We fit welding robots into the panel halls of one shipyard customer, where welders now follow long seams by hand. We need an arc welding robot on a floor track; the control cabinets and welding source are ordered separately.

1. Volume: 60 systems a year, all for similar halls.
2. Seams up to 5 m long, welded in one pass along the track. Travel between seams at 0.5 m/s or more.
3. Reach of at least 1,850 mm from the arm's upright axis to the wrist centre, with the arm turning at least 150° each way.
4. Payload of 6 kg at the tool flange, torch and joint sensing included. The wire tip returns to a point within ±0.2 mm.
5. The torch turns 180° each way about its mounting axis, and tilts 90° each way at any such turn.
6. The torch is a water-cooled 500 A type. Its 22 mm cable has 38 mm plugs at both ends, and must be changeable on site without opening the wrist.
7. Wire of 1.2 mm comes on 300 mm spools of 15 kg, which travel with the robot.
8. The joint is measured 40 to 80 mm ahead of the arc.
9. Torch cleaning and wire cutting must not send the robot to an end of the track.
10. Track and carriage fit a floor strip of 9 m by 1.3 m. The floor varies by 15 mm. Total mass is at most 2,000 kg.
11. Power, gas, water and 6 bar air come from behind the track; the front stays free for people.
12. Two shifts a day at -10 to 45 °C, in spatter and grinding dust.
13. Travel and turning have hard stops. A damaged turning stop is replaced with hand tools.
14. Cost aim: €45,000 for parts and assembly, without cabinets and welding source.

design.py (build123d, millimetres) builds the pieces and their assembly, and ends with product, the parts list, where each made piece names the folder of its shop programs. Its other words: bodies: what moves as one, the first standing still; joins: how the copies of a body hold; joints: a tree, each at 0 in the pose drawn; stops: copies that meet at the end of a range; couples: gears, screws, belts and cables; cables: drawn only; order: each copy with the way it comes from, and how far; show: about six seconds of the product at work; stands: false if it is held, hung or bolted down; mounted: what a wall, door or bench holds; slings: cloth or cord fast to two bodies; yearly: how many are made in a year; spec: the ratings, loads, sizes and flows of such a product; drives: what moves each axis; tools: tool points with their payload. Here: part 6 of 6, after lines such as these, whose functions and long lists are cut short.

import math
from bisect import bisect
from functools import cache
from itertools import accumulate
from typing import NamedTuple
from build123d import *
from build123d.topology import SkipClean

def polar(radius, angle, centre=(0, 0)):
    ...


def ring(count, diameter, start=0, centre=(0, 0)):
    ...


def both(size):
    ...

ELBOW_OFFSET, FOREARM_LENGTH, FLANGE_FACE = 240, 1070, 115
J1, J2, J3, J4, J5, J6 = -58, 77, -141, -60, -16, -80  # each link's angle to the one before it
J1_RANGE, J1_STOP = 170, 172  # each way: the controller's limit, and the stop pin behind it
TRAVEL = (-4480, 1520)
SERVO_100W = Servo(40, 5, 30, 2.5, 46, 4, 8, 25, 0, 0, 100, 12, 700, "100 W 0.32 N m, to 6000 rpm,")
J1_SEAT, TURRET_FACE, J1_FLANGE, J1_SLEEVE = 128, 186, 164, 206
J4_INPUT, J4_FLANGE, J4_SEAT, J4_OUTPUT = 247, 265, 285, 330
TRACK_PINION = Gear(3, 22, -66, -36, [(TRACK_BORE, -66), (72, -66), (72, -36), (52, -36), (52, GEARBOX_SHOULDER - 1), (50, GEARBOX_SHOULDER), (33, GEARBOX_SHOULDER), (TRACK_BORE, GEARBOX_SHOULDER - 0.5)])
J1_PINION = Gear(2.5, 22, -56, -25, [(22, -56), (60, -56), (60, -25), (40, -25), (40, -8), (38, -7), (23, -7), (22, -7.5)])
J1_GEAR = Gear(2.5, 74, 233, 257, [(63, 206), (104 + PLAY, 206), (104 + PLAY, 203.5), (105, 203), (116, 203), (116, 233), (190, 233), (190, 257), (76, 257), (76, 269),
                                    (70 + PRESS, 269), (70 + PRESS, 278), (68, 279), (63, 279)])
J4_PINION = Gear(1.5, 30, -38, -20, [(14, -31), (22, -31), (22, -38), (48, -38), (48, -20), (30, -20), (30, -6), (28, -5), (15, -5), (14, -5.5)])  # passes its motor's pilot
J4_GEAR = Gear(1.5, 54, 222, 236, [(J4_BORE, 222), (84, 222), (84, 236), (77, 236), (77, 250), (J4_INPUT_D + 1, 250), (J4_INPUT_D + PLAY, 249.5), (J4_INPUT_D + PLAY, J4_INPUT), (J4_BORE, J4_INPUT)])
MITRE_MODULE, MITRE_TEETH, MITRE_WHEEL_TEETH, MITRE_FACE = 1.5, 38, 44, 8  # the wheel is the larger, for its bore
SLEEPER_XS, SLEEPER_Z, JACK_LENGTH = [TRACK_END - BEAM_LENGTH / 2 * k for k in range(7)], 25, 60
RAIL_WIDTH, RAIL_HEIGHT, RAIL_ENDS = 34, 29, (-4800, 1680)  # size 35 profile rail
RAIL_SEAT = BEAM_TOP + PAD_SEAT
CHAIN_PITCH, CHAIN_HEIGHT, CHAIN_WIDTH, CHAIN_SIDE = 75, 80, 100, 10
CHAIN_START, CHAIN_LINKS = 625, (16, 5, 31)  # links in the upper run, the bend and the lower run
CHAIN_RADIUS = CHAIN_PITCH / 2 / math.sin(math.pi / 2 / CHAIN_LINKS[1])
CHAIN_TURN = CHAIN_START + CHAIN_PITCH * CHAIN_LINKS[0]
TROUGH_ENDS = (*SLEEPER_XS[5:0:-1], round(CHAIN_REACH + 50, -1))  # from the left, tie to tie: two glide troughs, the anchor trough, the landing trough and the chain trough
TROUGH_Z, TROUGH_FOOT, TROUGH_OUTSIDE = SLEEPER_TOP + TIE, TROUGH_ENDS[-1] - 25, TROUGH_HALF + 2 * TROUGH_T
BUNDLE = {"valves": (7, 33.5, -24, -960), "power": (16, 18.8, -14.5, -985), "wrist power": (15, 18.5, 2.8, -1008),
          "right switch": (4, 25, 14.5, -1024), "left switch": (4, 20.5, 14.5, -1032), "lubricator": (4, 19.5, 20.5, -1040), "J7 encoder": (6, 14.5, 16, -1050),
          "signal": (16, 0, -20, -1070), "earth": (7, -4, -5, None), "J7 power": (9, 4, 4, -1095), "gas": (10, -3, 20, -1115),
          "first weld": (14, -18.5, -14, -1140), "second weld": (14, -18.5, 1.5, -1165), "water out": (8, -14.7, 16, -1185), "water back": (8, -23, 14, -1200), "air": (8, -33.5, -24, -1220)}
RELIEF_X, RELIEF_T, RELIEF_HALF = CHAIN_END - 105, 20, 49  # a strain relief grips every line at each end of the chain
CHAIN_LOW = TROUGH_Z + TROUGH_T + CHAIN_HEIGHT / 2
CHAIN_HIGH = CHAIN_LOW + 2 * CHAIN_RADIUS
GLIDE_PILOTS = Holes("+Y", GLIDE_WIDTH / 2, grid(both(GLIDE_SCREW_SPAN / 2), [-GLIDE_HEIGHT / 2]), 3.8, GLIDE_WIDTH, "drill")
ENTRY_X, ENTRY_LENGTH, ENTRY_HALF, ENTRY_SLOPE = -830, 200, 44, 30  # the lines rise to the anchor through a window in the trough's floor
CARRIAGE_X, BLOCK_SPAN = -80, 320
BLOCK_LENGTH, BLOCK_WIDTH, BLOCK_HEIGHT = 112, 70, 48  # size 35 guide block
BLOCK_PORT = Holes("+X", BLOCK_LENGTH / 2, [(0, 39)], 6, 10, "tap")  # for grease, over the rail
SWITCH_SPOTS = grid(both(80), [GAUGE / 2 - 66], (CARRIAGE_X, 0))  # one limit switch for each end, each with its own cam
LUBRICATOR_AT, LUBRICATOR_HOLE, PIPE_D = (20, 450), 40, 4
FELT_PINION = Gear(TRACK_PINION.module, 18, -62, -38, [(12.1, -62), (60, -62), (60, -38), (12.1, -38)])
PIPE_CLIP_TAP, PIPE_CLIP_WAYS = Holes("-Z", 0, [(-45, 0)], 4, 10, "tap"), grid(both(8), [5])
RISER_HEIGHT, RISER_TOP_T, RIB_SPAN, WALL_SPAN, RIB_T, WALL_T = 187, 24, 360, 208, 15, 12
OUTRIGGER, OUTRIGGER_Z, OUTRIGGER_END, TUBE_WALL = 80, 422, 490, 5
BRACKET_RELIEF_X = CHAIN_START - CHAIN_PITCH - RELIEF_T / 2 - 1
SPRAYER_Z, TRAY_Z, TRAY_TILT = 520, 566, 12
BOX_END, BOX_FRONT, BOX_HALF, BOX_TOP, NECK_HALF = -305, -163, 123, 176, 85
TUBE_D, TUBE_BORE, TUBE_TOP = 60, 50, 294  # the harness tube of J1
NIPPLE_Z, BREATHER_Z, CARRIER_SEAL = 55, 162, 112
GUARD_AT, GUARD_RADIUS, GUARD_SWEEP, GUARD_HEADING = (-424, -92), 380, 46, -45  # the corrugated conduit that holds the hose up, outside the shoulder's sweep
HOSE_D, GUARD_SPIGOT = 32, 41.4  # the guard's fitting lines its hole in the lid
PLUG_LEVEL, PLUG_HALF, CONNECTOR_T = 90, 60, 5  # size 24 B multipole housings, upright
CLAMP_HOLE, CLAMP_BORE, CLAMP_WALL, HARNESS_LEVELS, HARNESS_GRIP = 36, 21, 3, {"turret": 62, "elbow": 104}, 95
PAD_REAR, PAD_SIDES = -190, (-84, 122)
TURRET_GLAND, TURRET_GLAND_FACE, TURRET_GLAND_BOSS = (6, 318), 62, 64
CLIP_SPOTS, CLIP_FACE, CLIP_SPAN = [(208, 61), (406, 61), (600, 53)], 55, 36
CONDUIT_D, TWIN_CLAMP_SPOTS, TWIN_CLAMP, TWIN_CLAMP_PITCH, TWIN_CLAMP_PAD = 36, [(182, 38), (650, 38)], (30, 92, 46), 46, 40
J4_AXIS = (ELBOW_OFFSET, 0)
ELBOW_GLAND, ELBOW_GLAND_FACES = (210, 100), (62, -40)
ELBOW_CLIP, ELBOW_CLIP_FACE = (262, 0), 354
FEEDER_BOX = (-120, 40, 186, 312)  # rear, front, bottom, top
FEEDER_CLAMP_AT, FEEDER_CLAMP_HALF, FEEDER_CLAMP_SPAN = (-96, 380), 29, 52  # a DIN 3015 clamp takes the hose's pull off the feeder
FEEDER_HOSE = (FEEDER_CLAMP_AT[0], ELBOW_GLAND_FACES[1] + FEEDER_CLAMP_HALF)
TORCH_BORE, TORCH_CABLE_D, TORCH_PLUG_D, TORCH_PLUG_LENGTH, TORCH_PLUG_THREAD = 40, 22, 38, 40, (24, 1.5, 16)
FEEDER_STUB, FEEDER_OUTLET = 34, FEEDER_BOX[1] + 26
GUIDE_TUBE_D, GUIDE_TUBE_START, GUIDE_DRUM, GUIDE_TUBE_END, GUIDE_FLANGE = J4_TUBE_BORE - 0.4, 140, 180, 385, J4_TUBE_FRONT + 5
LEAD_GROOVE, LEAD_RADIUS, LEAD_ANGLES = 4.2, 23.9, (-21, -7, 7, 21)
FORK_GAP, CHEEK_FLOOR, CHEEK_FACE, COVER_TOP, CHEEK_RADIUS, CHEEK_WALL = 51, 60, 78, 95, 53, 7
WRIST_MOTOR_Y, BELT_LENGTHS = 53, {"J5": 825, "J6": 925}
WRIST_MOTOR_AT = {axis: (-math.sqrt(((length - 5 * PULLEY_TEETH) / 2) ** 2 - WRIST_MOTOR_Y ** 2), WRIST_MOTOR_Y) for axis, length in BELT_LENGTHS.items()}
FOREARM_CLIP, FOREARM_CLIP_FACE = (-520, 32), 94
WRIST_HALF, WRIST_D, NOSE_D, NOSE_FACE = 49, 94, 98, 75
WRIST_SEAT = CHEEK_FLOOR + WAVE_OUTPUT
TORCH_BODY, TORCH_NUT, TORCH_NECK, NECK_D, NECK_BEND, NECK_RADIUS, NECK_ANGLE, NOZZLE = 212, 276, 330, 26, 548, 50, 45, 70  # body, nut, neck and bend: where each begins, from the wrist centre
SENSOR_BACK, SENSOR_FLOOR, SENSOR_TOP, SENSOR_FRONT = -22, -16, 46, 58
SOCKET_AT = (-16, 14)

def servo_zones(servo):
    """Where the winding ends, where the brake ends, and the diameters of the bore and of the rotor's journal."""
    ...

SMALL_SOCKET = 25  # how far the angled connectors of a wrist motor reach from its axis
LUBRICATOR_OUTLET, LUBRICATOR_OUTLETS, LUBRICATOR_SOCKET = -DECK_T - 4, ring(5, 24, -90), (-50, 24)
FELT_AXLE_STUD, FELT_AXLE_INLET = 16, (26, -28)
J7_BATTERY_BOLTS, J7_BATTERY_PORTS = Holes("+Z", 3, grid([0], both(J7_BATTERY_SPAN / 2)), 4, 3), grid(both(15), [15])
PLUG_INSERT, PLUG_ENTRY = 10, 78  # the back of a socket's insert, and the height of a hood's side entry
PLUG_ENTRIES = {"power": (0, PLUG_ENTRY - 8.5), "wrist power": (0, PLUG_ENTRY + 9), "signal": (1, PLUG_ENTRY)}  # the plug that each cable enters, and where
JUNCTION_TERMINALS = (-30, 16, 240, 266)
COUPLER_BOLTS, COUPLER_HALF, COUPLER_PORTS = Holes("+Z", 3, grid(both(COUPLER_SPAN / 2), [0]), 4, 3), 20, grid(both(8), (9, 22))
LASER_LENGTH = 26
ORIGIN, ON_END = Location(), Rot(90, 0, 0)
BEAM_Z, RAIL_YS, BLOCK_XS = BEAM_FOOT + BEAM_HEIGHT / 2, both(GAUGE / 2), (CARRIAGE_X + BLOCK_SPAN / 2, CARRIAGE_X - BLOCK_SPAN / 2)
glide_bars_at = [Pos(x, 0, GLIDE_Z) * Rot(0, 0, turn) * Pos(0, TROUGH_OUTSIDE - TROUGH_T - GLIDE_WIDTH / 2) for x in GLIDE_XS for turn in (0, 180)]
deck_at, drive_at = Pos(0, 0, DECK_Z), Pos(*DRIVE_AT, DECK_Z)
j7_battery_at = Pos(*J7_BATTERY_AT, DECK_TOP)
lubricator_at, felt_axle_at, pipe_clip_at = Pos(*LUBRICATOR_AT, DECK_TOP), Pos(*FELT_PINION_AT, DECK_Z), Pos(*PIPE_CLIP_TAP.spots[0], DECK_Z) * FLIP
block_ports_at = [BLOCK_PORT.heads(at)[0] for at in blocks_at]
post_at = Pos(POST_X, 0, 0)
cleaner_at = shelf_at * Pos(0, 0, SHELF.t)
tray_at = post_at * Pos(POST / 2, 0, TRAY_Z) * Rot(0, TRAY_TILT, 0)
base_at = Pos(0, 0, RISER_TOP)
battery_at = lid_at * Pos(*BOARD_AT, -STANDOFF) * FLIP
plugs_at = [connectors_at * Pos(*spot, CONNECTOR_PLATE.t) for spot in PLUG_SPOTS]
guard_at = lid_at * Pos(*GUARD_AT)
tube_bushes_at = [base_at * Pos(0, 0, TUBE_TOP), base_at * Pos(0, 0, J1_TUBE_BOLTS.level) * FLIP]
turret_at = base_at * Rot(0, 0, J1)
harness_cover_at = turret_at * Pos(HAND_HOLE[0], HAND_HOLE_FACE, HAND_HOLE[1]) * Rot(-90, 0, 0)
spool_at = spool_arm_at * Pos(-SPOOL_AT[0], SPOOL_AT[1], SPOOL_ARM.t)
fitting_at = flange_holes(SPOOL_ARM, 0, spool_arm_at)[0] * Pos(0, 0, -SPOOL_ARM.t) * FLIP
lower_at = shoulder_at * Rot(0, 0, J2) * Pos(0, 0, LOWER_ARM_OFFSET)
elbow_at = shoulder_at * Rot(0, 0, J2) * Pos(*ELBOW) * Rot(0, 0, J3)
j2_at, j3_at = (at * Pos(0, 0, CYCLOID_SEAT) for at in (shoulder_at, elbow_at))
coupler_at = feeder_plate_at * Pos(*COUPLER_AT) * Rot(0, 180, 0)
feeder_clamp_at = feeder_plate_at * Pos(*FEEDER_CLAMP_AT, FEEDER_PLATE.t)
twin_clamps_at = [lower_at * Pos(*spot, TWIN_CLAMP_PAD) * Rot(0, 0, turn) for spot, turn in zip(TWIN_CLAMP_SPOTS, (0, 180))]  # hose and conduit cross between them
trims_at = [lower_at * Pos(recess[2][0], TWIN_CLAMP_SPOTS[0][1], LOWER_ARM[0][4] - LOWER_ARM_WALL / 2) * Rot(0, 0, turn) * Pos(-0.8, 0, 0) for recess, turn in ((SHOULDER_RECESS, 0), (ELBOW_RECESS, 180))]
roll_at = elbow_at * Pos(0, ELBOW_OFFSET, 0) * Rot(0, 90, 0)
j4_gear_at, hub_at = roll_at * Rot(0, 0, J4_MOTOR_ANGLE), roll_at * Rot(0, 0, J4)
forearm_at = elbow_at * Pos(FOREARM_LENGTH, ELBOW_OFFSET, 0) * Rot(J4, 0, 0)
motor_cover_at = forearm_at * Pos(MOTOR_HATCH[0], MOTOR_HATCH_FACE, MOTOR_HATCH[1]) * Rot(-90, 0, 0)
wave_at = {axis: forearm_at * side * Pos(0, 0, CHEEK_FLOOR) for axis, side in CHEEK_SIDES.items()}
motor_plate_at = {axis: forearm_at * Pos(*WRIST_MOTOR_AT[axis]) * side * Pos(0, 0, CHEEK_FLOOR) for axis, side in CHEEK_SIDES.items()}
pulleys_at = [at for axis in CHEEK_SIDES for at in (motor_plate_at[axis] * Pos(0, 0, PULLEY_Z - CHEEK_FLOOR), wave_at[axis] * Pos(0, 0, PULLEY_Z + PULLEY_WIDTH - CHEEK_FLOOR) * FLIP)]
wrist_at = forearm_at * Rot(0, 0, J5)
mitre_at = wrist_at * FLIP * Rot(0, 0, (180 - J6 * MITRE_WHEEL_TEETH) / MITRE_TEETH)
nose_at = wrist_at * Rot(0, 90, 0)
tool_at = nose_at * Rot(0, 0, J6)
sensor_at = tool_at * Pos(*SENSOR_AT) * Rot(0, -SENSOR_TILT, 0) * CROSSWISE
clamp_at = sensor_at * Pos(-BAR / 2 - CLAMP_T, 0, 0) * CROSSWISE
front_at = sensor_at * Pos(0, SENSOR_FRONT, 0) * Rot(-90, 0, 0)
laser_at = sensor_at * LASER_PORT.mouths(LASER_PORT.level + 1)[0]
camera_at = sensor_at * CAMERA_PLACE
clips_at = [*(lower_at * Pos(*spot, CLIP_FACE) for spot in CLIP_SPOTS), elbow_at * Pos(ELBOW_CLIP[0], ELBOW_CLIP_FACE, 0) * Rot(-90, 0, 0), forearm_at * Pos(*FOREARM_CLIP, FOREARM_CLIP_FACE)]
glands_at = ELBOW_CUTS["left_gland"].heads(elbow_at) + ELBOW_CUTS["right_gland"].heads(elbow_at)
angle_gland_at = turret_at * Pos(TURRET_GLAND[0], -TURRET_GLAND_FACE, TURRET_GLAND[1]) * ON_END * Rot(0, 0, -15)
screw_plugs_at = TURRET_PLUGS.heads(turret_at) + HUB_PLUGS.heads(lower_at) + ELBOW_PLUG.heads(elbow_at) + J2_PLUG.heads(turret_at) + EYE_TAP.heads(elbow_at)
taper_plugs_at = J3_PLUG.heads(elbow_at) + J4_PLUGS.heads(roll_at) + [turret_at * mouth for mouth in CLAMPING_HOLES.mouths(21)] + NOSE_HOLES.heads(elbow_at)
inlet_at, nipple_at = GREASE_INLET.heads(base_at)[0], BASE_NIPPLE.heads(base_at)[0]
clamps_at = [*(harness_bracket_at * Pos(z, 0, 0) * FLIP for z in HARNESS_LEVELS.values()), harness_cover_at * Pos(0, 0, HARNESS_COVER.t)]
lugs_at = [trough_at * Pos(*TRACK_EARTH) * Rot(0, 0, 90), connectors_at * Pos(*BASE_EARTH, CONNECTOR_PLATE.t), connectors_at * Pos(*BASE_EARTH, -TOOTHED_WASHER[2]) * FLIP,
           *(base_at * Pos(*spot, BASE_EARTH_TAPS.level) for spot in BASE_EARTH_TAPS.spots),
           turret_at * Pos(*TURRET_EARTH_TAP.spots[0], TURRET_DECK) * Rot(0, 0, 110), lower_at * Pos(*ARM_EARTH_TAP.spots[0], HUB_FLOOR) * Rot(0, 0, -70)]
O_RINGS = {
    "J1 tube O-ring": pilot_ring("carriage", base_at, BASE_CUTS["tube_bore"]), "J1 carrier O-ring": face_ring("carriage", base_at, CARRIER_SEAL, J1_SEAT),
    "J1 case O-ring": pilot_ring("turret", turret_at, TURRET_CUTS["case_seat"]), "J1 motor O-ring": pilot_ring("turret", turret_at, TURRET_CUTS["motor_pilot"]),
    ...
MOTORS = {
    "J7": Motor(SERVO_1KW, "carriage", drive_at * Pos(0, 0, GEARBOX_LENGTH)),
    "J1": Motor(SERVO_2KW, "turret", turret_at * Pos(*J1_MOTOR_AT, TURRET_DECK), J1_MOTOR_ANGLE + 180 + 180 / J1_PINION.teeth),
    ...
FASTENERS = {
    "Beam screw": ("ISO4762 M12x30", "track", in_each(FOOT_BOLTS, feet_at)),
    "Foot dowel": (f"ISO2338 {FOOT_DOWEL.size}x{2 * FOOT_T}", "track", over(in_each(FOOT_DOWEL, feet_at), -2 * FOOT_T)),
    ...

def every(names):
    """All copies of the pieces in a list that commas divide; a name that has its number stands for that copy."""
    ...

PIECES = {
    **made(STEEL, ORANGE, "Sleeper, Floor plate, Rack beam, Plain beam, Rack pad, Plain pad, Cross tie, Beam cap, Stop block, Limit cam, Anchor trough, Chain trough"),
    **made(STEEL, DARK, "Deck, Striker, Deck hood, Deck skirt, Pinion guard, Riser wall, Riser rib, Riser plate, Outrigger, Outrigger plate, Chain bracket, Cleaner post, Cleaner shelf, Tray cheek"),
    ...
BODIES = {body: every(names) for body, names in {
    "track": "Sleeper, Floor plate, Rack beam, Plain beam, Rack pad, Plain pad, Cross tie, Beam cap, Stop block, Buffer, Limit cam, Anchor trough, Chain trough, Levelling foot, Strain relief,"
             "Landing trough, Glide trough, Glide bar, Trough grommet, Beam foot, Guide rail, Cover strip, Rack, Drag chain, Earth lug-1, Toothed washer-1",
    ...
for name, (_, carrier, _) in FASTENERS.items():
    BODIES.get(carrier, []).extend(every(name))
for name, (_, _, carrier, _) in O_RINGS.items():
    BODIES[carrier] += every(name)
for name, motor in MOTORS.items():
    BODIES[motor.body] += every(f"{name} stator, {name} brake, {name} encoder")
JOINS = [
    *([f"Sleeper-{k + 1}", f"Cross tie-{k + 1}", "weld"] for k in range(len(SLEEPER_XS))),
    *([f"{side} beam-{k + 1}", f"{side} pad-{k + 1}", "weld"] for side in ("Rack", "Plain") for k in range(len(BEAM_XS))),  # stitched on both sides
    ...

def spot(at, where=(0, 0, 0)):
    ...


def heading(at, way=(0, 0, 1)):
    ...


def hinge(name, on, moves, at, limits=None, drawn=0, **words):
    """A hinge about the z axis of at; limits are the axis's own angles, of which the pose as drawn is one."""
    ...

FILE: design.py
JOINTS = [
    {"name": "J7", "type": "slide", "on": "track", "moves": "carriage", "at": [CARRIAGE_X, 0, RAIL_SEAT], "axis": [1, 0, 0], "range": list(TRAVEL)},
    hinge("J1", "carriage", "turret", turret_at * Pos(0, 0, J1_FLANGE), both(J1_RANGE), J1), hinge("J2", "turret", "lower arm", j2_at, (-60, 180), J2),
    hinge("J3", "lower arm", "elbow", j3_at, (-175, 60), J3), hinge("J4", "elbow", "forearm", roll_at * Pos(0, 0, J4_OUTPUT), both(150), J4),
    hinge("J5", "forearm", "wrist", wrist_at, both(135), J5), hinge("J6", "wrist", "flange", nose_at * Pos(0, 0, NOSE_FACE), both(210), J6),
    *(hinge(f"{axis} rotor", motor.body, f"{axis} rotor", motor.at) for axis, motor in MOTORS.items()),
    *(hinge(f"{axis} input", "forearm", f"{axis} input", at) for axis, at in wave_at.items()),
    hinge("track pinion", "carriage", "track pinion", drive_at), hinge("J1 gear", "turret", "J1 gear", turret_at * Pos(0, 0, J1_GEAR.z0)),
    hinge("J4 gear", "elbow", "J4 gear", roll_at * Pos(0, 0, J4_INPUT)), hinge("mitre pinion", "wrist", "mitre pinion", mitre_at * Pos(0, 0, WRIST_SEAT)),
    hinge("felt pinion", "carriage", "felt pinion", felt_axle_at * Pos(0, 0, FELT_PINION.z1)), hinge("spool", "turret", "spool", spool_at, holds_by=["Spool hub-1", "Spool axle-1"])]


def couple(follows, drive, ratio, between, **words):
    return {"follows": follows, "drive": drive, **({"ratio": ratio} if ratio else {}), "between": every(between), **words}


COUPLES = [
    couple("track pinion", "J7", -math.degrees(1 / TRACK_PINION.radius), "Track pinion, Rack"), couple("J7 rotor", "track pinion", 16, "Gearbox input, Gearbox output", unit=True),
    couple("felt pinion", "J7", -math.degrees(1 / FELT_PINION.radius), "Felt pinion, Rack"),
    couple("J1 gear", "J1", 36.75, "J1 sleeve, J1 carrier", unit=True), couple("J1 rotor", "J1 gear", -J1_GEAR.teeth / J1_PINION.teeth, "J1 pinion, J1 centre gear"),
    couple("J2 rotor", "J2", -121, "J2 input gear, J2 output", unit=True), couple("J3 rotor", "J3", 105, "J3 input gear, J3 output", unit=True),
    couple("J4 gear", "J4", -50, "J4 wave generator, J4 output", unit=True), couple("J4 rotor", "J4 gear", J4_GEAR.teeth / J4_PINION.teeth, "J4 pinion, J4 gear"),
    couple("J5 input", "J5", -100, "J5 wave generator, J5 output", unit=True), couple("J5 rotor", "J5 input", None, "Pulley-1, Pulley-2", belt="J5 belt-1"),
    couple("mitre pinion", "J6", -MITRE_WHEEL_TEETH / MITRE_TEETH, "Mitre pinion, Mitre wheel"), couple("J6 input", "mitre pinion", -50, "J6 wave generator, J6 output", unit=True),  # J5 also turns this input
    couple("J6 rotor", "J6 input", None, "Pulley-3, Pulley-4", belt="J6 belt-1")]

# at the joint: rated, peak, speed; each is the lesser of what the reducer bears and what the motor gives through it
DRIVES = {"J7": (2200, 5500, 640), "J1": (910, 2300, 168), "J2": (1225, 3060, 173), "J3": (400, 1020, 200), "J4": (76, 216, 400), "J5": (22, 54, 360), "J6": (12, 37, 620)}

UP, DOWN, FORWARD, BACK, LEFT, RIGHT = (0, 0, 1), (0, 0, -1), (1, 0, 0), (-1, 0, 0), (0, 1, 0), (0, -1, 0)


def leg(body, at, *points):
    """Points of a cable's way on one body; a point may be followed by the direction there."""
    return [(body, Vector(spot(at, p[:3])), Vector(heading(at, p[3])).normalized() if p[3:] else None) for p in points]


def beside(way, across, aside):
    """The way of one cable of a bundle."""
    shifted, normal = [], None
    for k, (body, at, given) in enumerate(way):
        along = given or ((way[min(k + 1, len(way) - 1)][1] - at).normalized() if k + 1 < len(way) else Vector()) + ((at - way[k - 1][1]).normalized() if k else Vector())
        along = along.normalized()
        normal = normal or Vector(LEFT)
        normal = (normal - along * normal.dot(along)).normalized()
        shifted.append((body, at + normal * across + along.cross(normal) * aside, along if given else None))
    return shifted


def cable(d, way, finish="black rubber"):
    steps = [(b[1] - a[1]).normalized() for a, b in zip(way, way[1:])]
    ways = [given or (before + after).normalized() for (_, _, given), before, after in zip(way, steps[:1] + steps, steps + steps[-1:])]
    return {"d": d, "finish": finish, "through": [[body, tuple(at), tuple(along)] for (body, at, _), along in zip(way, ways)]}


def bundled(size, start, way, end, finish="black rubber"):
    """A cable that goes part of its way in a bundle; size is its diameter and its place there."""
    return cable(size[0], start + beside(way, *size[1:3]) + end, finish)


def to_motor(axis, encoder, lead=45):
    """The last straight of a cable, into a motor's power and brake socket or its encoder socket."""
    servo, body, at = MOTORS[axis][:3]
    winding, brake = servo_zones(servo)[:2]
    large = servo.square > 100
    x = (0.36 * servo.square + 34 if large else servo.square / 2 + 2.5) if encoder else servo.square / 2 + servo.socket
    z = brake + (15 if large else 8) if encoder else 0.75 * winding
    return leg(body, at, *[(-x - lead, 0, z)] * (lead > 0), (-x, 0, z, FORWARD))


def to_wrist_motor(axis, encoder):
    """Through the forearm's tube and along the roof of the motors' room, into the side of an angled connector."""
    winding, brake = servo_zones(SERVO_100W)[:2]
    y, z = WRIST_MOTOR_Y + SMALL_SOCKET - 2.5, (CHEEK_FLOOR - (brake + 8 if encoder else 0.75 * winding)) * (1 if axis == "J5" else -1)
    return leg("forearm", forearm_at, (-560, 30, 0.6 * z), (-472, 49, 0.75 * z), (-436, y, z, FORWARD), (WRIST_MOTOR_AT[axis][0] - 6, y, z, FORWARD))


def to_lug(body, number, aside=0):
    return leg(body, lugs_at[number - 1], (aside, -26, 4, LEFT))


def from_lug(body, number, aside=0):
    return leg(body, lugs_at[number - 1], (aside, -26, 4, RIGHT))


def to_plug(name):
    hood, z = PLUG_ENTRIES[name]
    return leg("carriage", plugs_at[hood], (0, -PLUG_HALF - 20, z, LEFT), (0, 0, z, LEFT))


def from_socket(k, level):
    return leg("carriage", plugs_at[k], (0, level - PLUG_LEVEL, PLUG_INSERT, DOWN), (0, level - PLUG_LEVEL, -CONNECTOR_T, DOWN))


def from_floor(name):
    """From the cabinets behind the track, under the far beam."""
    d, _, _, x = BUNDLE[name]
    return leg("track", ORIGIN, (x, 520, d / 2, RIGHT), (x, 160, d / 2, RIGHT))


def in_chain(name, way, end):
    return bundled(BUNDLE[name], from_floor(name), ENTRY_WAY + way, end)


def grease_pipe(outlet, end, *points):
    """From an outlet of the lubricator, level with the guide blocks' ports, through points (x, y) or (x, y, z)."""
    level = RAIL_SEAT + BLOCK_PORT.spots[0][1]
    return cable(PIPE_D, leg("carriage", lubricator_at, (*LUBRICATOR_OUTLETS[outlet], LUBRICATOR_OUTLET, DOWN)) + leg("carriage", ORIGIN, *(p if p[2:] else (*p, level) for p in points)) + end, "steel")


def to_block(number):
    return leg("carriage", block_ports_at[number - 1], (0, 0, 28, DOWN), (0, 0, 14, DOWN))


def through_pipe_clip(way):
    x, z = PIPE_CLIP_WAYS[way]
    return leg("carriage", pipe_clip_at, (x, -6, z, LEFT), (x, 6, z, LEFT))


def to_cleaner(x):
    return leg("carriage", cleaner_at, (x, -92, -34), (x, -106, 6), (x, -75, 30, LEFT))


def in_twin_clamp(clamp, way):
    """Through the hose's way (0) or the conduit's (1), toward the elbow."""
    sense = 1 - 2 * clamp
    return leg("lower arm", twin_clamps_at[clamp], *((sense * x, both(TWIN_CLAMP_PITCH / 2)[way], -TWIN_CLAMP[2] / 2, (sense, 0, 0)) for x in both(TWIN_CLAMP[0] / 2)))


def round_riser(lane):
    """A thin lead's way from the riser's rib round the end of its far wall."""
    return leg("carriage", ORIGIN, (-302 - lane, 40, 408 - lane / 2), (-345 - lane, 88, 402), (-352 - lane, 160, 400), (-300, 215 + lane, 400 + lane))


def through_clamp(bundle):
    level = HARNESS_LEVELS[bundle]
    return leg("carriage", base_at, *((BOX_END + HARNESS_GRIP + x, 0, level, FORWARD) for x in (-10, 6)))


ENTRY_WAY = leg("track", Pos(ENTRY_X, 0, TROUGH_Z) * Rot(0, -ENTRY_SLOPE, 0), (-70, 0, 0, FORWARD), (55, 0, 0, FORWARD))
CHAIN_BEND = [(CHAIN_TURN + x, 0, CHAIN_LOW + CHAIN_RADIUS + z, (-z, 0, x)) for x, z in (polar(CHAIN_RADIUS * math.cos(math.pi / 2 / CHAIN_LINKS[1]), angle) for angle in (-72, 0, 72))]
CHAIN_WAY = (leg("track", ORIGIN, (ENTRY_X + ENTRY_LENGTH / 2, 0, CHAIN_LOW, FORWARD), (RELIEF_X - RELIEF_T / 2, 0, CHAIN_LOW, FORWARD), (CHAIN_TURN - CHAIN_PITCH / 2, 0, CHAIN_LOW, FORWARD), *CHAIN_BEND,
                 (CHAIN_TURN - CHAIN_PITCH / 2, 0, CHAIN_HIGH, BACK))
             + leg("carriage", ORIGIN, (CHAIN_START + CHAIN_PITCH / 3, 0, CHAIN_HIGH, BACK), *((BRACKET_RELIEF_X - side, 0, OUTRIGGER_Z, BACK) for side in both(RELIEF_T / 2))))
RISER_WAY = CHAIN_WAY + leg("carriage", ORIGIN, (CARRIAGE_X - RIB_SPAN / 2 - 12, 0, OUTRIGGER_Z, BACK))
GUARD_WAY = [(*polar(GUARD_RADIUS * (1 - math.cos(a)), GUARD_HEADING), 22 + GUARD_RADIUS * math.sin(a), (*polar(math.sin(a), GUARD_HEADING), math.cos(a)))
             for a in (math.radians(GUARD_SWEEP * k / 2) for k in range(3))]
WELDING_HOSE = (leg("carriage", ORIGIN, (-384, -62, 470)) + leg("carriage", guard_at, (0, 0, -110, UP), *GUARD_WAY)
                + leg("carriage", ORIGIN, (-284, -226, 1018), (-244, -268, 915), (-246, -275, 680), (-246, -275, 458, DOWN), (-160, -292, 366), (-74, -312, 458, UP))
                + leg("lower arm", lower_at, (-250, -150, 85), (-100, -118, 85), (9, -61, 76), (94, 3, 35)) + in_twin_clamp(0, 0) + leg("lower arm", lower_at, (416, 38, -20))
                + in_twin_clamp(1, 0) + leg("lower arm", lower_at, (743, 58, 39), (860, 40, 105))
                + leg("elbow", elbow_at, (-130, 170, 214), (-96, 395, 214, LEFT), (-96, 507, 102, DOWN))
                + leg("elbow", elbow_at, *((FEEDER_HOSE[0], y, FEEDER_HOSE[1], RIGHT) for y in (FEEDER_CLAMP_AT[1] + 15, FEEDER_BOX[3] + FEEDER_STUB))))
HOSE_LINES = {"first weld": (0, -7), "second weld": (0, 7), "water out": (10.6, -4), "water back": (10.6, 4)}  # where each lies in the welding hose, which gathers them behind the riser
GAS_PLACE, PAST_GUARD = (-10, 0), 2 + len(GUARD_WAY)  # the gas hose joins the welding hose over its guard, and runs in it to the feeder's valve, across from the water
GAS_HOSE = (leg("carriage", ORIGIN, (-335, -42, 396), (-378, -122, 470), (-395, -158, 580), (-420, -160, 680), (-405, -165, 790), (-355, -195, 915))
            + beside(WELDING_HOSE, *GAS_PLACE)[PAST_GUARD:])
TORCH_CABLE = (leg("elbow", elbow_at, (FEEDER_OUTLET + TORCH_PLUG_LENGTH, *J4_AXIS, FORWARD), (GUIDE_TUBE_END, *J4_AXIS, FORWARD))
               + leg("forearm", forearm_at, (-574, -1, -3), (-485, -16, 3), (-361, -87, 62), (-236, -130, 107), (-151, -103, 93), (-72, -14, 20))
               + leg("wrist", wrist_at, (8, 0, 0, FORWARD), (NOSE_FACE, 0, 0, FORWARD)) + leg("flange", tool_at, (0, 0, TORCH_BODY - TORCH_PLUG_LENGTH, UP)))  # its bow is the slack for J5: 660 long from the fork's root, where 135 degrees ask for 630
WIRE_CONDUIT = (leg("turret", fitting_at, (0, 0, 20, UP)) + leg("turret", turret_at, (-178, 102, 1130)) + leg("lower arm", lower_at, (850, 500, -190), (1220, 650, -175))
                + leg("elbow", elbow_at, (-850, 0, -30), (-580, 235, 0), (FEEDER_BOX[0], *J4_AXIS, FORWARD)))  # its arch, the slack for J2 and J3
WELDING_WIRE = leg("turret", turret_at, (-188, 110, 740)) + leg("turret", fitting_at, (0, 0, -16, UP), (0, 0, 20, UP))

# The harness is two bundles, which stand side by side in the tube of J1. Each lead: diameter, and its place in the bundle
TURRET_LEADS = {"J2 power": (10, -5, 0), "J1 power": (9, 4.7, 3), "junction": (6, 3, -6.5), "J1 encoder": (5, -1.5, 7.5), "J2 encoder": (5, -3, -7.4), "earth": (4, 7.7, -3.2)}
ELBOW_LEADS = {"J3 power": (8, 0, 0), **{name: (d, *place) for (name, d), place in zip(
    {"J4 power": 5, "J5 power": 4, "earth": 4, "feeder": 5, "J4 encoder": 4, "J3 encoder": 4, "J5 encoder": 4, "J6 encoder": 4, "J6 power": 4}.items(), ring(9, 15))}}
APART = CLAMP_BORE / 2 + 0.3
TURRET_WAY = (through_clamp("turret") + leg("carriage", base_at, (-55, 0, 32, FORWARD), (APART, 0, 98, UP)) + leg("turret", turret_at, (0, APART, TUBE_TOP - 12, UP))
              + leg("turret", harness_cover_at, (0, 0, -8, UP), (0, 0, 12, UP)))
ARM_CONDUIT = (leg("turret", angle_gland_at, (30, 0, 35, FORWARD)) + leg("turret", turret_at, (100, -138, 308), (140, -188, 385))
               + leg("lower arm", lower_at, (-8, -1, 69), (90, 52, 38)) + in_twin_clamp(0, 1) + leg("lower arm", lower_at, (416, 38, 20))
               + in_twin_clamp(1, 1) + leg("lower arm", lower_at, (734, 18, 42), (792, -14, 122))
               + leg("elbow", elbow_at, (128, 56, 258), (200, 92, 180), (*ELBOW_GLAND, ELBOW_GLAND_FACES[0] + 22, DOWN)))
SHOULDER_WAY = (through_clamp("elbow") + leg("carriage", base_at, (-140, 0, 80), (-55, 0, 54, FORWARD), (-APART, 0, 98, UP))
                + leg("turret", turret_at, (0, -APART, TUBE_TOP - 10, UP), (TURRET_GLAND[0], -46, TURRET_GLAND[1], RIGHT)) + leg("turret", angle_gland_at, (0, 0, 4, UP)))
ELBOW_WAY = SHOULDER_WAY + ARM_CONDUIT + leg("elbow", elbow_at, (*ELBOW_GLAND, ELBOW_GLAND_FACES[1] - 12, DOWN))


def to_turret(name, end):
    return bundled(TURRET_LEADS[name], [], from_socket("power" not in name, HARNESS_LEVELS["turret"]) + TURRET_WAY, end)


def to_elbow(name, end):
    return bundled(ELBOW_LEADS[name], [], from_socket("power" not in name, HARNESS_LEVELS["elbow"]) + ELBOW_WAY, end)


def wrist_lead(axis, encoder, port, groove):
    """The two lengths of a wrist motor's lead: to the coupler, and from there in a slack loop to its groove in the guide tube."""
    (u, w), name, lane = COUPLER_PORTS[port], f"{axis} {'encoder' if encoder else 'power'}", 6 * groove
    loop = leg("elbow", coupler_at, (u, COUPLER_HALF, w, LEFT)) + leg("elbow", elbow_at, (82 - u, 206 + lane, -92 - w), (112, 206 + lane, -128), (142, 202 + lane, -96), (150, 204 + lane, -56))
    return [to_elbow(name, leg("elbow", coupler_at, (u - 110, -62, w + 46), (u - 36, -66, w + 14), (u, -COUPLER_HALF, w, LEFT))),
            cable(4, loop + leg("forearm", hub_at, *((*polar(LEAD_RADIUS, LEAD_ANGLES[groove]), z, UP) for z in (GUIDE_DRUM + 2, GUIDE_TUBE_END))) + to_wrist_motor(axis, encoder))]


SENSOR_WAY = (leg("turret", turret_at, (PAD_REAR - 30, -80, 256, RIGHT), (-185, -165, 250), (-90, -192, 250), (25, -192, 272))
              + leg("lower arm", lower_at, (-140, 45, 76), (-31, 42, 74), (100, 52, 74), *((*clip, CLIP_FACE + 11, FORWARD) for clip in CLIP_SPOTS), (700, 30, 82))
              + leg("elbow", elbow_at, (125, 10, 195), (168, 135, 160), (120, 270, 160), (20, 390, 135), (30, 510, 70), (130, 470, 10), (185, 385, 0), (ELBOW_CLIP[0], ELBOW_CLIP_FACE + 11, 0, FORWARD), (380, 378, -8))
              + leg("forearm", forearm_at, (*FOREARM_CLIP, FOREARM_CLIP_FACE + 11, FORWARD), (-380, 2, 106), (-232, -32, 106), (-110, -14, 106), (0, 26, 106))
              + leg("wrist", nose_at, (-92, 48, 62), (-24, 76, 92), (48, 52, 96)) + leg("flange", tool_at, (75, 58, 80), (135, 22, 46)))  # it slides in its clips; the arch over the elbow is the slack for J3 and J4
SENSOR_SLEEVE = leg("flange", tool_at, (194, -10, 42, (4, -1, 6)), (210, -14, 108, (-1, -0.2, 6)))  # keeps spatter off the plug's lead
SENSOR_END = SENSOR_SLEEVE + leg("flange", sensor_at, *((SOCKET_AT[0], y, SOCKET_AT[1], LEFT) for y in (-SENSOR_FRONT - 44, 8 - SENSOR_FRONT)))
EARTH = "#8fb030 plastic"

# Supplies, all from the controller and the welding source, which stand in cabinets of their own behind the track; their stop buttons cut the 200 V rail and let the brakes close.
#   200 V three-phase from seven servo amplifiers: J1 2 kW (11 A, 33 A peak), J2 3 kW (17 A, 51 A peak), J3 and J7 1 kW (6 A, 18 A peak), J4 400 W (2.6 A, 8 A peak), J5 and J6 100 W (0.9 A, 2.7 A peak).
#     In the power plug J2 has three 70 A contacts, J1 and J3 the six 40 A contacts, and J4 to J6 and the six brakes 21 of the 10 A contacts; J7 has its own cable.
#     Two cables end in that plug: one for J1 to J3, and one for the wrist and the brakes.
#     Each motor's cable has three phases, earth and a pair for its brake. The amplifiers' fuses and current limits protect them.
#   Earth: the power plug's earth goes to a boss in the base. From there 16 mm2 go to the connector plate's stud and on to the track, and a lead each to the turret and the lower arm;
#     the motors' earth cores bond the elbow and the forearm.
#   24 V 6 A from the controller: seven brakes (0.3 to 0.8 A, one relay output each), two limit switches (an input each), the track's lubricator (0.3 A, an output and an input), the torch cleaner's valves (three outputs), seam sensor (0.3 A, Ethernet).
#   5 V 1 A from the amplifiers: seven absolute encoders. The battery board holds the counts of J1 to J6 with 3.6 V, and the battery box in its cable that of J7.
#     47 of the signal plug's 72 contacts are taken: 30 by six encoders, 8 by the feeder, 8 by the seam sensor, 1 by the battery's warning.
#   42 V 5 A from the welding source: wire feeder and gas valve, by the signal plug. The collision sensor's contact runs in the torch cable to the feeder and opens the stop circuit.
#   Welding current 500 A in two cables of 50 mm2, gas and cooling water: lines of their own in the chain, then the welding hose to the feeder, torch cable to the torch; the return is clamped to the work. Spool, conduit, feeder and torch keep the live wire off the arm.
#   Air, 6 bar: an 8 mm hose to the torch cleaner, whose valves feed its clamp, reamer and cutter, and blow the sprayer's fluid back to its nozzle.
CABLES = [
    cable(HOSE_D, WELDING_HOSE), *(in_chain(name, RISER_WAY, beside(WELDING_HOSE, *place)) for name, place in HOSE_LINES.items()), in_chain("gas", RISER_WAY, GAS_HOSE),
    cable(TORCH_CABLE_D, TORCH_CABLE), cable(10, WIRE_CONDUIT), cable(1.2, WELDING_WIRE, "copper"), cable(CONDUIT_D, ARM_CONDUIT),
    *(in_chain(name, RISER_WAY, to_plug(name)) for name in PLUG_ENTRIES),
    in_chain("J7 power", RISER_WAY, leg("carriage", ORIGIN, (-345, 14, 390), (-410, 90, 352), (-425, 210, 352), (-400, 320, 440)) + to_motor("J7", False)),
    in_chain("J7 encoder", RISER_WAY, leg("carriage", ORIGIN, (-325, 30, 390), (-372, 96, 372), (-385, 180, 360), (-378, 300, 330), (-378, 440, 320))
             + leg("carriage", j7_battery_at, (-62, 15, 15), (-22, *J7_BATTERY_PORTS[1], FORWARD))),
    cable(6, leg("carriage", j7_battery_at, (-22, *J7_BATTERY_PORTS[0], BACK), (-66, -30, 60)) + leg("carriage", ORIGIN, (-362, 385, 500)) + to_motor("J7", True)),
    *(in_chain(name, RISER_WAY, round_riser(lane) + leg("carriage", ORIGIN, (x - 50, 205 + lane, 392 + lane)) + leg("carriage", deck_at, (x, y, 48, DOWN)))
      for name, (x, y), lane in zip(("left switch", "right switch"), SWITCH_SPOTS, (0, 6))),
    in_chain("lubricator", RISER_WAY, round_riser(12) + leg("carriage", ORIGIN, (-160, 240, 360), (-95, 320, 322), (-80, 420, 326)) + leg("carriage", lubricator_at, (LUBRICATOR_SOCKET[0], 0, LUBRICATOR_SOCKET[1], FORWARD))),
    in_chain("air", CHAIN_WAY, leg("carriage", ORIGIN, (502, -36, 474, UP), (512, -56, 530), (521, -70, 589)) + to_cleaner(34)),
    in_chain("valves", CHAIN_WAY, leg("carriage", ORIGIN, (503, 31, 474, (-1, -1, 6)), (516, 0, 508), (540, -52, 516), (547, -70, 563)) + to_cleaner(54)),
    grease_pipe(0, through_pipe_clip(1) + to_block(1), (12, 412), (-22, 320), (-37, 200)), grease_pipe(1, to_block(2), (28, 416), (-10, 326), (-24, 270)),
    grease_pipe(4, through_pipe_clip(0) + to_block(3), (-4, 420), (-38, 320), (-53, 200)), grease_pipe(3, to_block(4), (-14, 432), (-50, 320), (-95, 255)),
    grease_pipe(2, leg("carriage", felt_axle_at, (0, *FELT_AXLE_INLET, RIGHT)), (4, 474, 252), (-60, 440)),
    *(cable(4, leg("carriage", post_at, (x, -24, SPRAYER_Z, RIGHT), (x + 12, -56, SPRAYER_Z + 8), (x + 80, -74, 600)) + to_cleaner(x + 92)) for x in (-92, -78)),
    bundled(BUNDLE["earth"], from_lug("track", 1), RISER_WAY[1:], leg("carriage", ORIGIN, (-325, -22, 462), (-362, -48, 500), (-345, -62, 528)) + to_lug("carriage", 2), EARTH),
    cable(7, from_lug("carriage", 3) + leg("carriage", base_at, (-280, -50, 128), (-255, -5, 138)) + to_lug("carriage", 4), EARTH),
    cable(5, from_socket(0, 128) + leg("carriage", base_at, (-268, 34, 132)) + to_lug("carriage", 4), EARTH),
    bundled(TURRET_LEADS["earth"], from_lug("carriage", 5, 2) + leg("carriage", base_at, (-236, 36, 132), (-256, 22, 86)), TURRET_WAY,
            leg("turret", turret_at, (4, 122, 316), (-42, 126, 294)) + to_lug("turret", 6), EARTH),
    bundled(ELBOW_LEADS["earth"], from_lug("carriage", 5, -2) + leg("carriage", base_at, (-238, 30, 142), (-250, 8, 122)), SHOULDER_WAY + ARM_CONDUIT[:3],
            leg("lower arm", lower_at, (-62, 2, 46), (-46, 14, 22)) + to_lug("lower arm", 7), EARTH),
    cable(4, leg("carriage", nipple_at, (0, 0, -24, DOWN)) + leg("carriage", base_at, (78, 0, NIPPLE_Z + 2)) + leg("carriage", inlet_at, (0, 0, 14, DOWN)), "clear"),
    cable(4, leg("carriage", battery_at, (0, 46, 8, UP)) + leg("carriage", base_at, (-252, -42, 142)) + leg("carriage", plugs_at[1], (0, 46, -CONNECTOR_T - 20, UP), (0, 46, PLUG_INSERT, UP))),
    to_turret("J1 power", leg("turret", turret_at, (-30, 150, 335), (-190, 135, 350), (-268, 70, 368)) + to_motor("J1", False, 0)),

    to_turret("J2 power", leg("turret", turret_at, (62, 142, 316), (128, 122, 304)) + to_motor("J2", False)),
    to_turret("J1 encoder", leg("turret", turret_at, (-20, 132, 356), (-130, 110, 440), (-160, 60, 520), (-198, 40, 548), (-240, 28, 520), (-238, 21, 465)) + to_motor("J1", True, 0)),
    to_turret("J2 encoder", leg("turret", turret_at, (50, 165, 335), (130, 185, 330)) + to_motor("J2", True)),
    to_turret("junction", leg("turret", turret_at, (-36, 144, 316), (-170, 120, 315), (-215, 50, 335), (PAD_REAR - 30, 10, JUNCTION_TERMINALS[3], DOWN))),
    to_elbow("J3 power", leg("elbow", elbow_at, (195, 70, -112)) + to_motor("J3", False)),
    to_elbow("J3 encoder", leg("elbow", elbow_at, (205, 75, -140)) + to_motor("J3", True)),
    to_elbow("J4 power", leg("elbow", elbow_at, (195, 150, -135), (150, 300, -160)) + to_motor("J4", False, 35)),
    to_elbow("J4 encoder", leg("elbow", elbow_at, (178, 150, -140), (105, 280, -140)) + to_motor("J4", True, 35)),
    to_elbow("feeder", leg("elbow", elbow_at, (166, 150, -148), (50, 280, -125), (16, 385, -45), (16, 385, -5), (16, FEEDER_BOX[3] + 34, 4, RIGHT))),
    *wrist_lead("J5", True, 2, 0), *wrist_lead("J6", False, 0, 1), *wrist_lead("J5", False, 3, 2), *wrist_lead("J6", True, 1, 3),
    cable(18, SENSOR_WAY), cable(28, SENSOR_SLEEVE), cable(9, leg("turret", turret_at, (PAD_REAR - 30, JUNCTION_TERMINALS[0], 256, RIGHT)) + SENSOR_WAY + SENSOR_END),
    *(cable(1.2, leg("flange", sensor_at, (SOCKET_AT[0] + x, 8 - SENSOR_FRONT, SOCKET_AT[1] - 2, LEFT), (x - 20, -36, -4, DOWN))) for x in (-2, 0, 2)),
    *(cable(1.2, leg("flange", sensor_at, (x + 8, -19, -4, UP)) + leg("flange", laser_at, (x, 0, -LASER_LENGTH, UP))) for x in both(1)),
    cable(3, leg("flange", sensor_at, (SOCKET_AT[0], 8 - SENSOR_FRONT, SOCKET_AT[1] + 2, LEFT)) + leg("flange", camera_at, (-4, -50, 6, LEFT)))]


def put(names, at=ORIGIN, way=(0, 0, 1), travel=300):
    return {"put": every(names) if names[0] != "@" else [names], "from": heading(at, way), "travel": travel}


def in_turn(names, *how):
    return [put(copy, *how) for copy in every(names)]


def fasten(names):
    """One step for each set of fasteners and each way that they go in."""
    steps = {}
    for name in names.split(", "):
        article, _, places = FASTENERS[name]
        for copy, at in zip(every(name), places):
            step = steps.setdefault((name, *(round(n, 3) for n in heading(at))), {"put": [], "from": heading(at), "travel": 12 + float(article.partition("x")[2] or 10)})
            step["put"].append(copy)
    return list(steps.values())


def sideways(name, rise, at):
    """Fasteners under an overhang come in toward the z axis of at, and then go down."""
    offsets = [(at.inverse() * place).position for place in FASTENERS[name][2]]
    return [{"put": [copy], "path": [heading(at, (0, 0, rise)), heading(at, (2 * p.X, 2 * p.Y, 0))]} for copy, p in zip(every(name), offsets)]


def seal(name):
    return put(f"{name} O-ring", O_RINGS[f"{name} O-ring"][3], UP, 30)


def group(name, *steps):
    return {"group": name, "steps": list(steps)}


def motor_parts(axis):
    return ", ".join(f"{axis} {part}" for part in ("stator", "brake", "encoder", "rotor"))


def mount_motor(axis):
    return [put(motor_parts(axis), MOTORS[axis].at, UP, 150), *fasten(f"{axis} motor screw")]


def fit_pinion(axis, washer):
    return [put(f"{axis} pinion", MOTORS[axis].at, DOWN, 70), put(washer, MOTORS[axis].at, DOWN, 20), *fasten(f"{axis} pinion screw")]


def wrist_motor(axis, plate):
    at = motor_plate_at[axis]
    return [group(f"{axis} motor", put(motor_parts(axis)), put(plate, at, UP, 40), *fasten(f"{axis} motor screw")), put(f"@{axis} motor", at, UP, 160)]


def flanged_pulley(axis, k):
    return [group(f"pulley {k}", put(f"Pulley-{k}"), put(f"Pulley flange-{k}", pulleys_at[k - 1], UP, 20)), put(f"@pulley {k}", wave_at[axis])]


def wave_parts(axis):
    return ", ".join(f"{axis} {part}" for part in ("case", "roller ring", "wave generator", "output"))


def cycloid_parts(axis):
    return ", ".join(f"{axis} {part}" for part in ("case", "main bearing", "input gear", "output"))


def beam(side, k, *ends):
    feet = [foot for welded, foot, _ in JOINS if welded == f"{side} beam-{k}" and foot.startswith("Beam foot")]
    return group(f"{side.lower()} beam {k}", put(f"{side} beam-{k}"), put(f"{side} pad-{k}"), put(", ".join(feet), way=DOWN), *ends)


def with_glide_bars(trough, start, end, *more):
    """A trough takes its glide bars on the bench, and is then laid on the ties."""
    name, steps, count = trough.lower().replace("-", " "), [put(trough), *more], len(GLIDE_PILOTS.spots)
    for k, at in enumerate(glide_bars_at):
        if start < at.position.X < end:
            steps += [put(f"Glide bar-{k + 1}", travel=100), put(", ".join(every("Glide screw")[k * count:(k + 1) * count]), at, LEFT, 30)]
    return [group(name, *steps), put("@" + name)]


def earthing(lug, washer):
    return [put(f"Earth lug-{lug}", lugs_at[lug - 1], UP, 30), put(f"Toothed washer-{washer}", lugs_at[lug - 1], UP, 15)]


def plug(name, places, *numbers):
    return [put(f"{name}-{k}", places[k - 1], UP, 40) for k in numbers or range(1, len(places) + 1)]


SLEEPERS = [group(f"sleeper {k}", put(f"Sleeper-{k}"), put(f"Cross tie-{k}"), *(put(f"{name}-{2 * k - 1}, {name}-{2 * k}", travel=80) for name in ("Jack nut", "Jack screw"))) for k in range(1, len(SLEEPER_XS) + 1)]
BEAMS = [beam("Rack", 1, put("Beam cap-2", way=FORWARD), put("Stop block-4, Limit cam-2")), beam("Rack", 2), beam("Rack", 3, put("Beam cap-4", way=BACK), put("Stop block-2, Limit cam-1")),
         beam("Plain", 1, put("Beam cap-1", way=FORWARD), put("Stop block-3")), beam("Plain", 2), beam("Plain", 3, put("Beam cap-3", way=BACK), put("Stop block-1"))]
ORDER = [
    put("Floor plate"), *(step for weldment in SLEEPERS + BEAMS for step in (weldment, put("@" + weldment["group"]))), *fasten("Foot dowel, Beam screw"),
    *with_glide_bars("Glide trough-1", *TROUGH_ENDS[:2]), *with_glide_bars("Glide trough-2", *TROUGH_ENDS[1:3]), *with_glide_bars("Anchor trough", *TROUGH_ENDS[2:4], put("Trough grommet")),
    put("Levelling foot"), put("Foot nut-1", travel=40), *in_turn("Landing trough, Chain trough"), put("Foot nut-2", travel=60), *fasten("Trough screw"),
    put("Strain relief"), *fasten("Relief screw, Relief nut"), put("Guide rail, Rack"), *fasten("Rail screw, Rack screw"), put("Cover strip"),
    *({"put": every(f"Guide block-{2 * k + 1}, Guide block-{2 * k + 2}"), "path": [[RAIL_ENDS[0] - BLOCK_LENGTH / 2 - 8 - x, 0, 0], [0, 0, 200]]} for k, x in enumerate(BLOCK_XS)),
    *(put(f"Tube fitting-{k}", at, UP, 30) for k, at in enumerate(block_ports_at, 2)),
    put("Buffer-1, Buffer-2", way=FORWARD, travel=40), put("Buffer-3, Buffer-4", way=BACK, travel=40), put("Saddle"), *fasten("Saddle screw"),
    group("track drive", put("Gearbox case, Gearbox input, Gearbox output"), put("Drive plate", way=DOWN), *fasten("Gearbox screw"), put("Track pinion", way=DOWN),
          put("Track end washer", way=DOWN), *fasten("Track pinion screw"), put("Pinion guard", way=LEFT), *fasten("Pinion guard screw")),
    group("carriage", put("Deck"), put("Striker", way=BACK), put("Riser wall"), put("Riser rib"), put("Riser plate"), put("Outrigger", way=FORWARD), put("Outrigger plate", way=FORWARD), put("Chain bracket", way=FORWARD),
          put("Cleaner post"), put("Cleaner shelf"), put("Tray cheek-1", way=RIGHT), put("Tray cheek-2", way=LEFT), put("@track drive", way=DOWN), *fasten("Drive washer, Drive screw"),
          {"put": every("Limit switch"), "path": [[0, 0, 70], [0, 50, 0], [0, 0, 250]]}, put("Battery box"), *fasten("Battery box screw"), put("Cable bush-1", way=FORWARD, travel=30), put("Cable bush-2", way=BACK, travel=30),
          put("Lubricator"), put("Felt pinion axle, Felt pinion", way=DOWN), put("Pipe clip", way=DOWN), *fasten("Lubricator screw, Pipe clip screw")),
    put("@carriage"), *fasten("Deck washer, Deck bolt"), *mount_motor("J7"), {"put": ["Deck hood-1"], "path": [[-200, 0, 0], [0, 0, 400]]}, put("Deck skirt-1", way=(0, -1, 0)), put("Deck skirt-2", way=(0, 1, 0)),
    *fasten("Hood screw, Skirt screw"), put("Earth lug-1", travel=150), *fasten("Track earth screw"), put("Toothed washer-1", way=DOWN, travel=15), *fasten("Track earth nut"),
    put("Bracket relief", way=FORWARD), *fasten("Bracket relief screw, Bracket relief nut"),
    {"put": ["Drag chain-1"], "in_place": "threaded"},  # unrolled into its trough
    *fasten("Anchor screw, Anchor nut, Chain screw, Chain nut"),
    put("Torch cleaner", cleaner_at), *fasten("Cleaner screw"), put("Sprayer", way=BACK, travel=60),
    group("tray", put("Catch tray"), put("Tray end", tray_at, FORWARD)), put("@tray", tray_at, FORWARD), *fasten("Sprayer screw, Tray screw"),

    group("J1 reducer", put("J1 carrier, J1 case, J1 main bearing, J1 sleeve"), put("J1 centre gear"), *fasten("J1 gear screw"), put("J1 gear bearing inner, J1 gear bearing outer")),
    group("turret", put("Turret"), put("J1 seal, Taper plug-4, Taper plug-5", way=DOWN), seal("J1 case"), put("@J1 reducer", way=DOWN), *fasten("J1 case screw")),
    group("battery lid", put("Base lid"), *fasten("Standoff"), put("Battery board", way=DOWN), *fasten("Battery board screw")),
    group("cable tube", put("J1 cable tube"), *plug("Tube bush", tube_bushes_at)),
    group("foot", put("Base"), put("Carrier dowel", travel=80), *earthing(4, 3), *earthing(5, 4), *fasten("Boss earth screw"), put("@battery lid"), *fasten("Lid screw"),
          seal("J1 carrier"), put("@turret"), *fasten("Carrier screw"), seal("J1 tube"), put("@cable tube", way=DOWN, travel=350), *fasten("J1 tube screw"), put("Tube fitting-1", way=DOWN),
          put("Grease nipple, Breather", way=FORWARD, travel=40)),
    *fasten("Base dowel"), put("@foot"), *sideways("Base washer", 5, base_at), *sideways("Base bolt", 55, base_at),
    group("stop", put("Stop pin"), put("Stop sleeve")), put("@stop", travel=80), *fasten("Stop pin screw"),
    group("connectors", put("Connector plate"), put("Harness bracket", way=FORWARD), *plug("Harness clamp", clamps_at, 1, 2), put("Power socket, Signal socket, Earth lug-2", way=BACK),
          *fasten("Socket screw, Base earth screw"), *in_turn("Toothed washer-2, Earth lug-3", ORIGIN, FORWARD, 20), *fasten("Base earth nut")),
    put("@connectors", way=BACK), *fasten("Connector plate screw"), put("Power plug, Signal plug", way=BACK), put("Hose guard"), put("Guard clamp", way=BACK), *fasten("Hose guard screw"),
    *earthing(6, 5), *fasten("Turret earth screw, Turret blanking screw"),
    group("harness cover", put("Harness cover"), *plug("Harness clamp", clamps_at, 3)), put("@harness cover", harness_cover_at, UP, 60), *fasten("Harness cover screw"),
    group("J1 motor", put(motor_parts("J1")), *fit_pinion("J1", "Shaft end washer")), seal("J1 motor"), put("@J1 motor"), *fasten("J1 motor screw"),
    put("Motor guard"), *fasten("Motor guard screw"), put("Junction box", turret_at, BACK, 25), *fasten("Junction box screw"),
    seal("J2 case"), put(cycloid_parts("J2"), j2_at), *fasten("J2 case screw"), seal("J2 motor"), *mount_motor("J2"), *fasten("J2 draw screw"),
    group("lower arm", put("Lower arm"), *fasten("J2 dowel, J3 dowel"),
          *({"put": [f"Twin clamp-{k}"], "path": [heading(lower_at, move), heading(lower_at, (0, 0, 150))]} for k, move in ((1, (-42, -4, 0)), (2, (66, -9, 0)))), *fasten("Twin clamp screw"),
          *({"put": [f"Edge trim-{k}"], "path": [heading(at, (-15, 0, 0)), heading(at, (0, 0, 50))]} for k, at in enumerate(trims_at, 1))),
    seal("J2 output"), put("@lower arm", j2_at), *earthing(7, 6), *fasten("J2 output screw, Arm earth screw"),

    group("J4 reducer", put("J4 case, J4 roller ring, J4 wave generator, J4 output"), put("J4 gear", roll_at, DOWN), *fasten("J4 gear screw")),
    group("J4 motor", put(motor_parts("J4")), *fit_pinion("J4", "J4 end washer")),
    group("feeder", put("Wire feeder"), put("Feeder plate", elbow_at, DOWN), put("Lead coupler", coupler_at), put("Feeder clamp", feeder_clamp_at), *fasten("Feeder screw, Coupler screw, Feeder clamp screw")),
    group("hub", put("J4 hub"), *fasten("J4 output dowel, Forearm dowel")),
    group("elbow", put("Elbow housing"), *fasten("J4 plate dowel, J4 plate diamond pin"),
          seal("J3 case"), put(cycloid_parts("J3"), j3_at), *fasten("J3 case screw"), seal("J3 motor"), *mount_motor("J3"), *fasten("J3 draw screw"), seal("J3 output"),
          seal("J4 case"), put("@J4 reducer", roll_at, DOWN), *fasten("J4 case screw"), put("J4 motor plate", roll_at, DOWN), *fasten("J4 plate screw"), put("J4 seal", roll_at, DOWN),
          put("@J4 motor", roll_at, DOWN), *fasten("J4 motor screw"), *plug("Taper plug", taper_plugs_at, 1, 2, 3, 6, 7, 8),
          seal("J4 output"), put("@hub", roll_at), seal("J4 tube"), put("J4 cable tube", roll_at), *fasten("J4 hub screw"),
          put("Guide tube", roll_at), *fasten("J4 tube screw"), {"put": every("Lead band"), "in_place": "tied"}, put("@feeder", elbow_at, DOWN), *fasten("Feeder plate screw")),
    put("@elbow", j3_at, DOWN), *fasten("J3 output screw"),

    group("J6 reducer", put(wave_parts("J6")), *in_turn("Mitre shim, Mitre pinion", mitre_at, DOWN), *fasten("Mitre pinion screw")),
    group("wrist", put("Wrist body"), put("Side bearing inner, Side bearing outer", wrist_at, DOWN), *in_turn("Cable guide, Felt ring", nose_at), *fasten("Wrist dowel")),
    group("flange", put("Tool flange"), put("Flange seal", tool_at, DOWN), put("Bearing retainer", tool_at, DOWN), put("Flange bearing inner, Flange bearing outer", tool_at, DOWN),
          put("Mesh spacer", tool_at, DOWN), put("Mitre wheel", tool_at, DOWN), *fasten("Flange screw")),
    put("Forearm", roll_at), *sideways("Forearm screw", 33, hub_at), put("@wrist", forearm_at, FORWARD), put(wave_parts("J5"), wave_at["J5"]), *fasten("J5 case screw, Wrist screw"), put("Sealing cap", wave_at["J6"]),
    put("@J6 reducer", wave_at["J6"]), *fasten("J6 case screw"), put("@flange", tool_at, UP, 100), *fasten("Retainer screw"),
    *wrist_motor("J5", "Wrist motor plate-1"), *wrist_motor("J6", "Wrist motor plate-2"),
    *flanged_pulley("J5", 1), *flanged_pulley("J5", 2), *flanged_pulley("J6", 3), *flanged_pulley("J6", 4), *fasten("Pulley screw"),
    {"put": every("J5 belt, J6 belt"), "in_place": "wound"},  # slipped over the flanges while the motors stand forward in their windows
    *fasten("Motor plate screw"),
    put("Bend cover", wave_at["J5"]), put("Twist cover", wave_at["J6"]), put("Motor cover", motor_cover_at, UP, 60), *fasten("Cover screw, Motor cover screw"),

    group("mount", put("Torch mount"), put("Sensor bar", tool_at), *fasten("Bar screw")), *fasten("Flange dowel"), put("@mount", tool_at, UP, 50), *fasten("Mount screw"),
    put("Collision sensor, Torch body, Neck nut, Torch neck, Gas nozzle", tool_at, UP, 20), *sideways("Torch screw", 14, tool_at),
    {"put": ["Torch plug-1"], "path": [heading(forearm_at, move) for move in ((GUIDE_TUBE_END, 0, 0), (230, -25, 0), (0, -200, 0))]},
    {"put": ["Torch plug-2"], "path": [heading(wrist_at, (-TORCH_BODY - 50, 0, 0)), heading(forearm_at, (0, -200, 0))]},
    group("seam sensor", put("Sensor housing"), *in_turn("Camera block, Camera", sensor_at), *fasten("Camera screw"), put("Line laser", laser_at), put("Board spacer", sensor_at), put("Laser board", sensor_at),
          *fasten("Laser board screw"), put("Sensor plug", front_at, DOWN), put("Sensor lid", sensor_at), put("Window gasket", front_at), put("Sensor window", front_at), put("Spatter shield", front_at),
          put("Sensor clamp", sensor_at, DOWN), *fasten("Sensor lid screw, Shield screw, Sensor screw")),
    put("@seam sensor", clamp_at, DOWN, 100), *fasten("Clamp screw"),
    *plug("Screw plug", screw_plugs_at), *plug("Conduit gland", glands_at), *plug("Angle gland", [angle_gland_at]), *plug("Cable clip", clips_at),
    *fasten("Arm clip screw, Elbow clip screw, Forearm clip screw, Elbow blanking screw"),
    group("spool holder", put("Spool arm"), put("Spool axle, Spool hub", spool_at), *fasten("Spool axle bolt"), put("Conduit fitting", fitting_at), *fasten("Fitting nut")),
    put("@spool holder", spool_at), *fasten("Spool arm screw"), put("Wire spool", spool_at), put("Spool nut", spool_at)]


def pose(seconds, travel, *angles, **words):
    return {"move": {"J7": travel, **{f"J{k}": angle for k, angle in enumerate(angles, 1)}}, "seconds": seconds, **words}


WELDING, LIFTED = (0, 0, 0, 0, 0, 0), (0, 28, 16, 42, -37, -48)
OVER_CLEANER, IN_CLEANER = (80.9, 34.1, 3.5, 26.5, -70.6, -105.6), (81.8, 35.1, -0.5, 26.7, -68.7, -103.1)
SHOW = [pose(1.2, -400, *WELDING, steady=True), pose(0.9, -400, -8.7, -18.2, 25.8, 20.6, -1.7, -29.6, steady=True), pose(0.9, -950, *LIFTED), pose(0.9, -1500, *OVER_CLEANER),
        pose(0.5, -1800, *IN_CLEANER), pose(0.5, -2100, *OVER_CLEANER), pose(0.9, -2650, *LIFTED), pose(0.8, -3100, *WELDING)]

product = {
    "name": "Track-mounted arc welding robot", "yearly": 60, "pieces": PIECES, "bodies": BODIES, "joins": JOINS, "joints": JOINTS, "couples": COUPLES,
    "stops": [{"joint": "J7", "at": TRAVEL[0], "between": ["Deck hood-1", "Buffer-1"]}, {"joint": "J7", "at": TRAVEL[1], "between": ["Deck-1", "Buffer-3"]},
              *({"joint": "J1", "at": end - J1, "between": ["Turret-1", "Stop sleeve-1"]} for end in both(J1_STOP))],
    "slings": [["Drag chain-1", "track", "carriage"]],  # a chain of 52 hinged plastic links that rolls and glides along between its two anchors
    "drives": [{"joint": axis, "by": every(f"{axis} stator, {axis} rotor"), "rated": rated, "peak": peak, "speed": speed, "brake": True, **({"with": "J5"} if axis == "J6" else {})}
               for axis, (rated, peak, speed) in DRIVES.items()],
    "tools": [{"on": "Tool flange-1", "at": spot(tool_at, (0, 0, FLANGE_FACE)), "payload_kg": 6}],  # torch and sensor take 5.5 kg of it
    "cables": CABLES, "order": ORDER,
    "show": SHOW,
    "stands": False, "mounted": every("Sleeper, Floor plate"),
    "spec": {"grams": 1_750_000}}
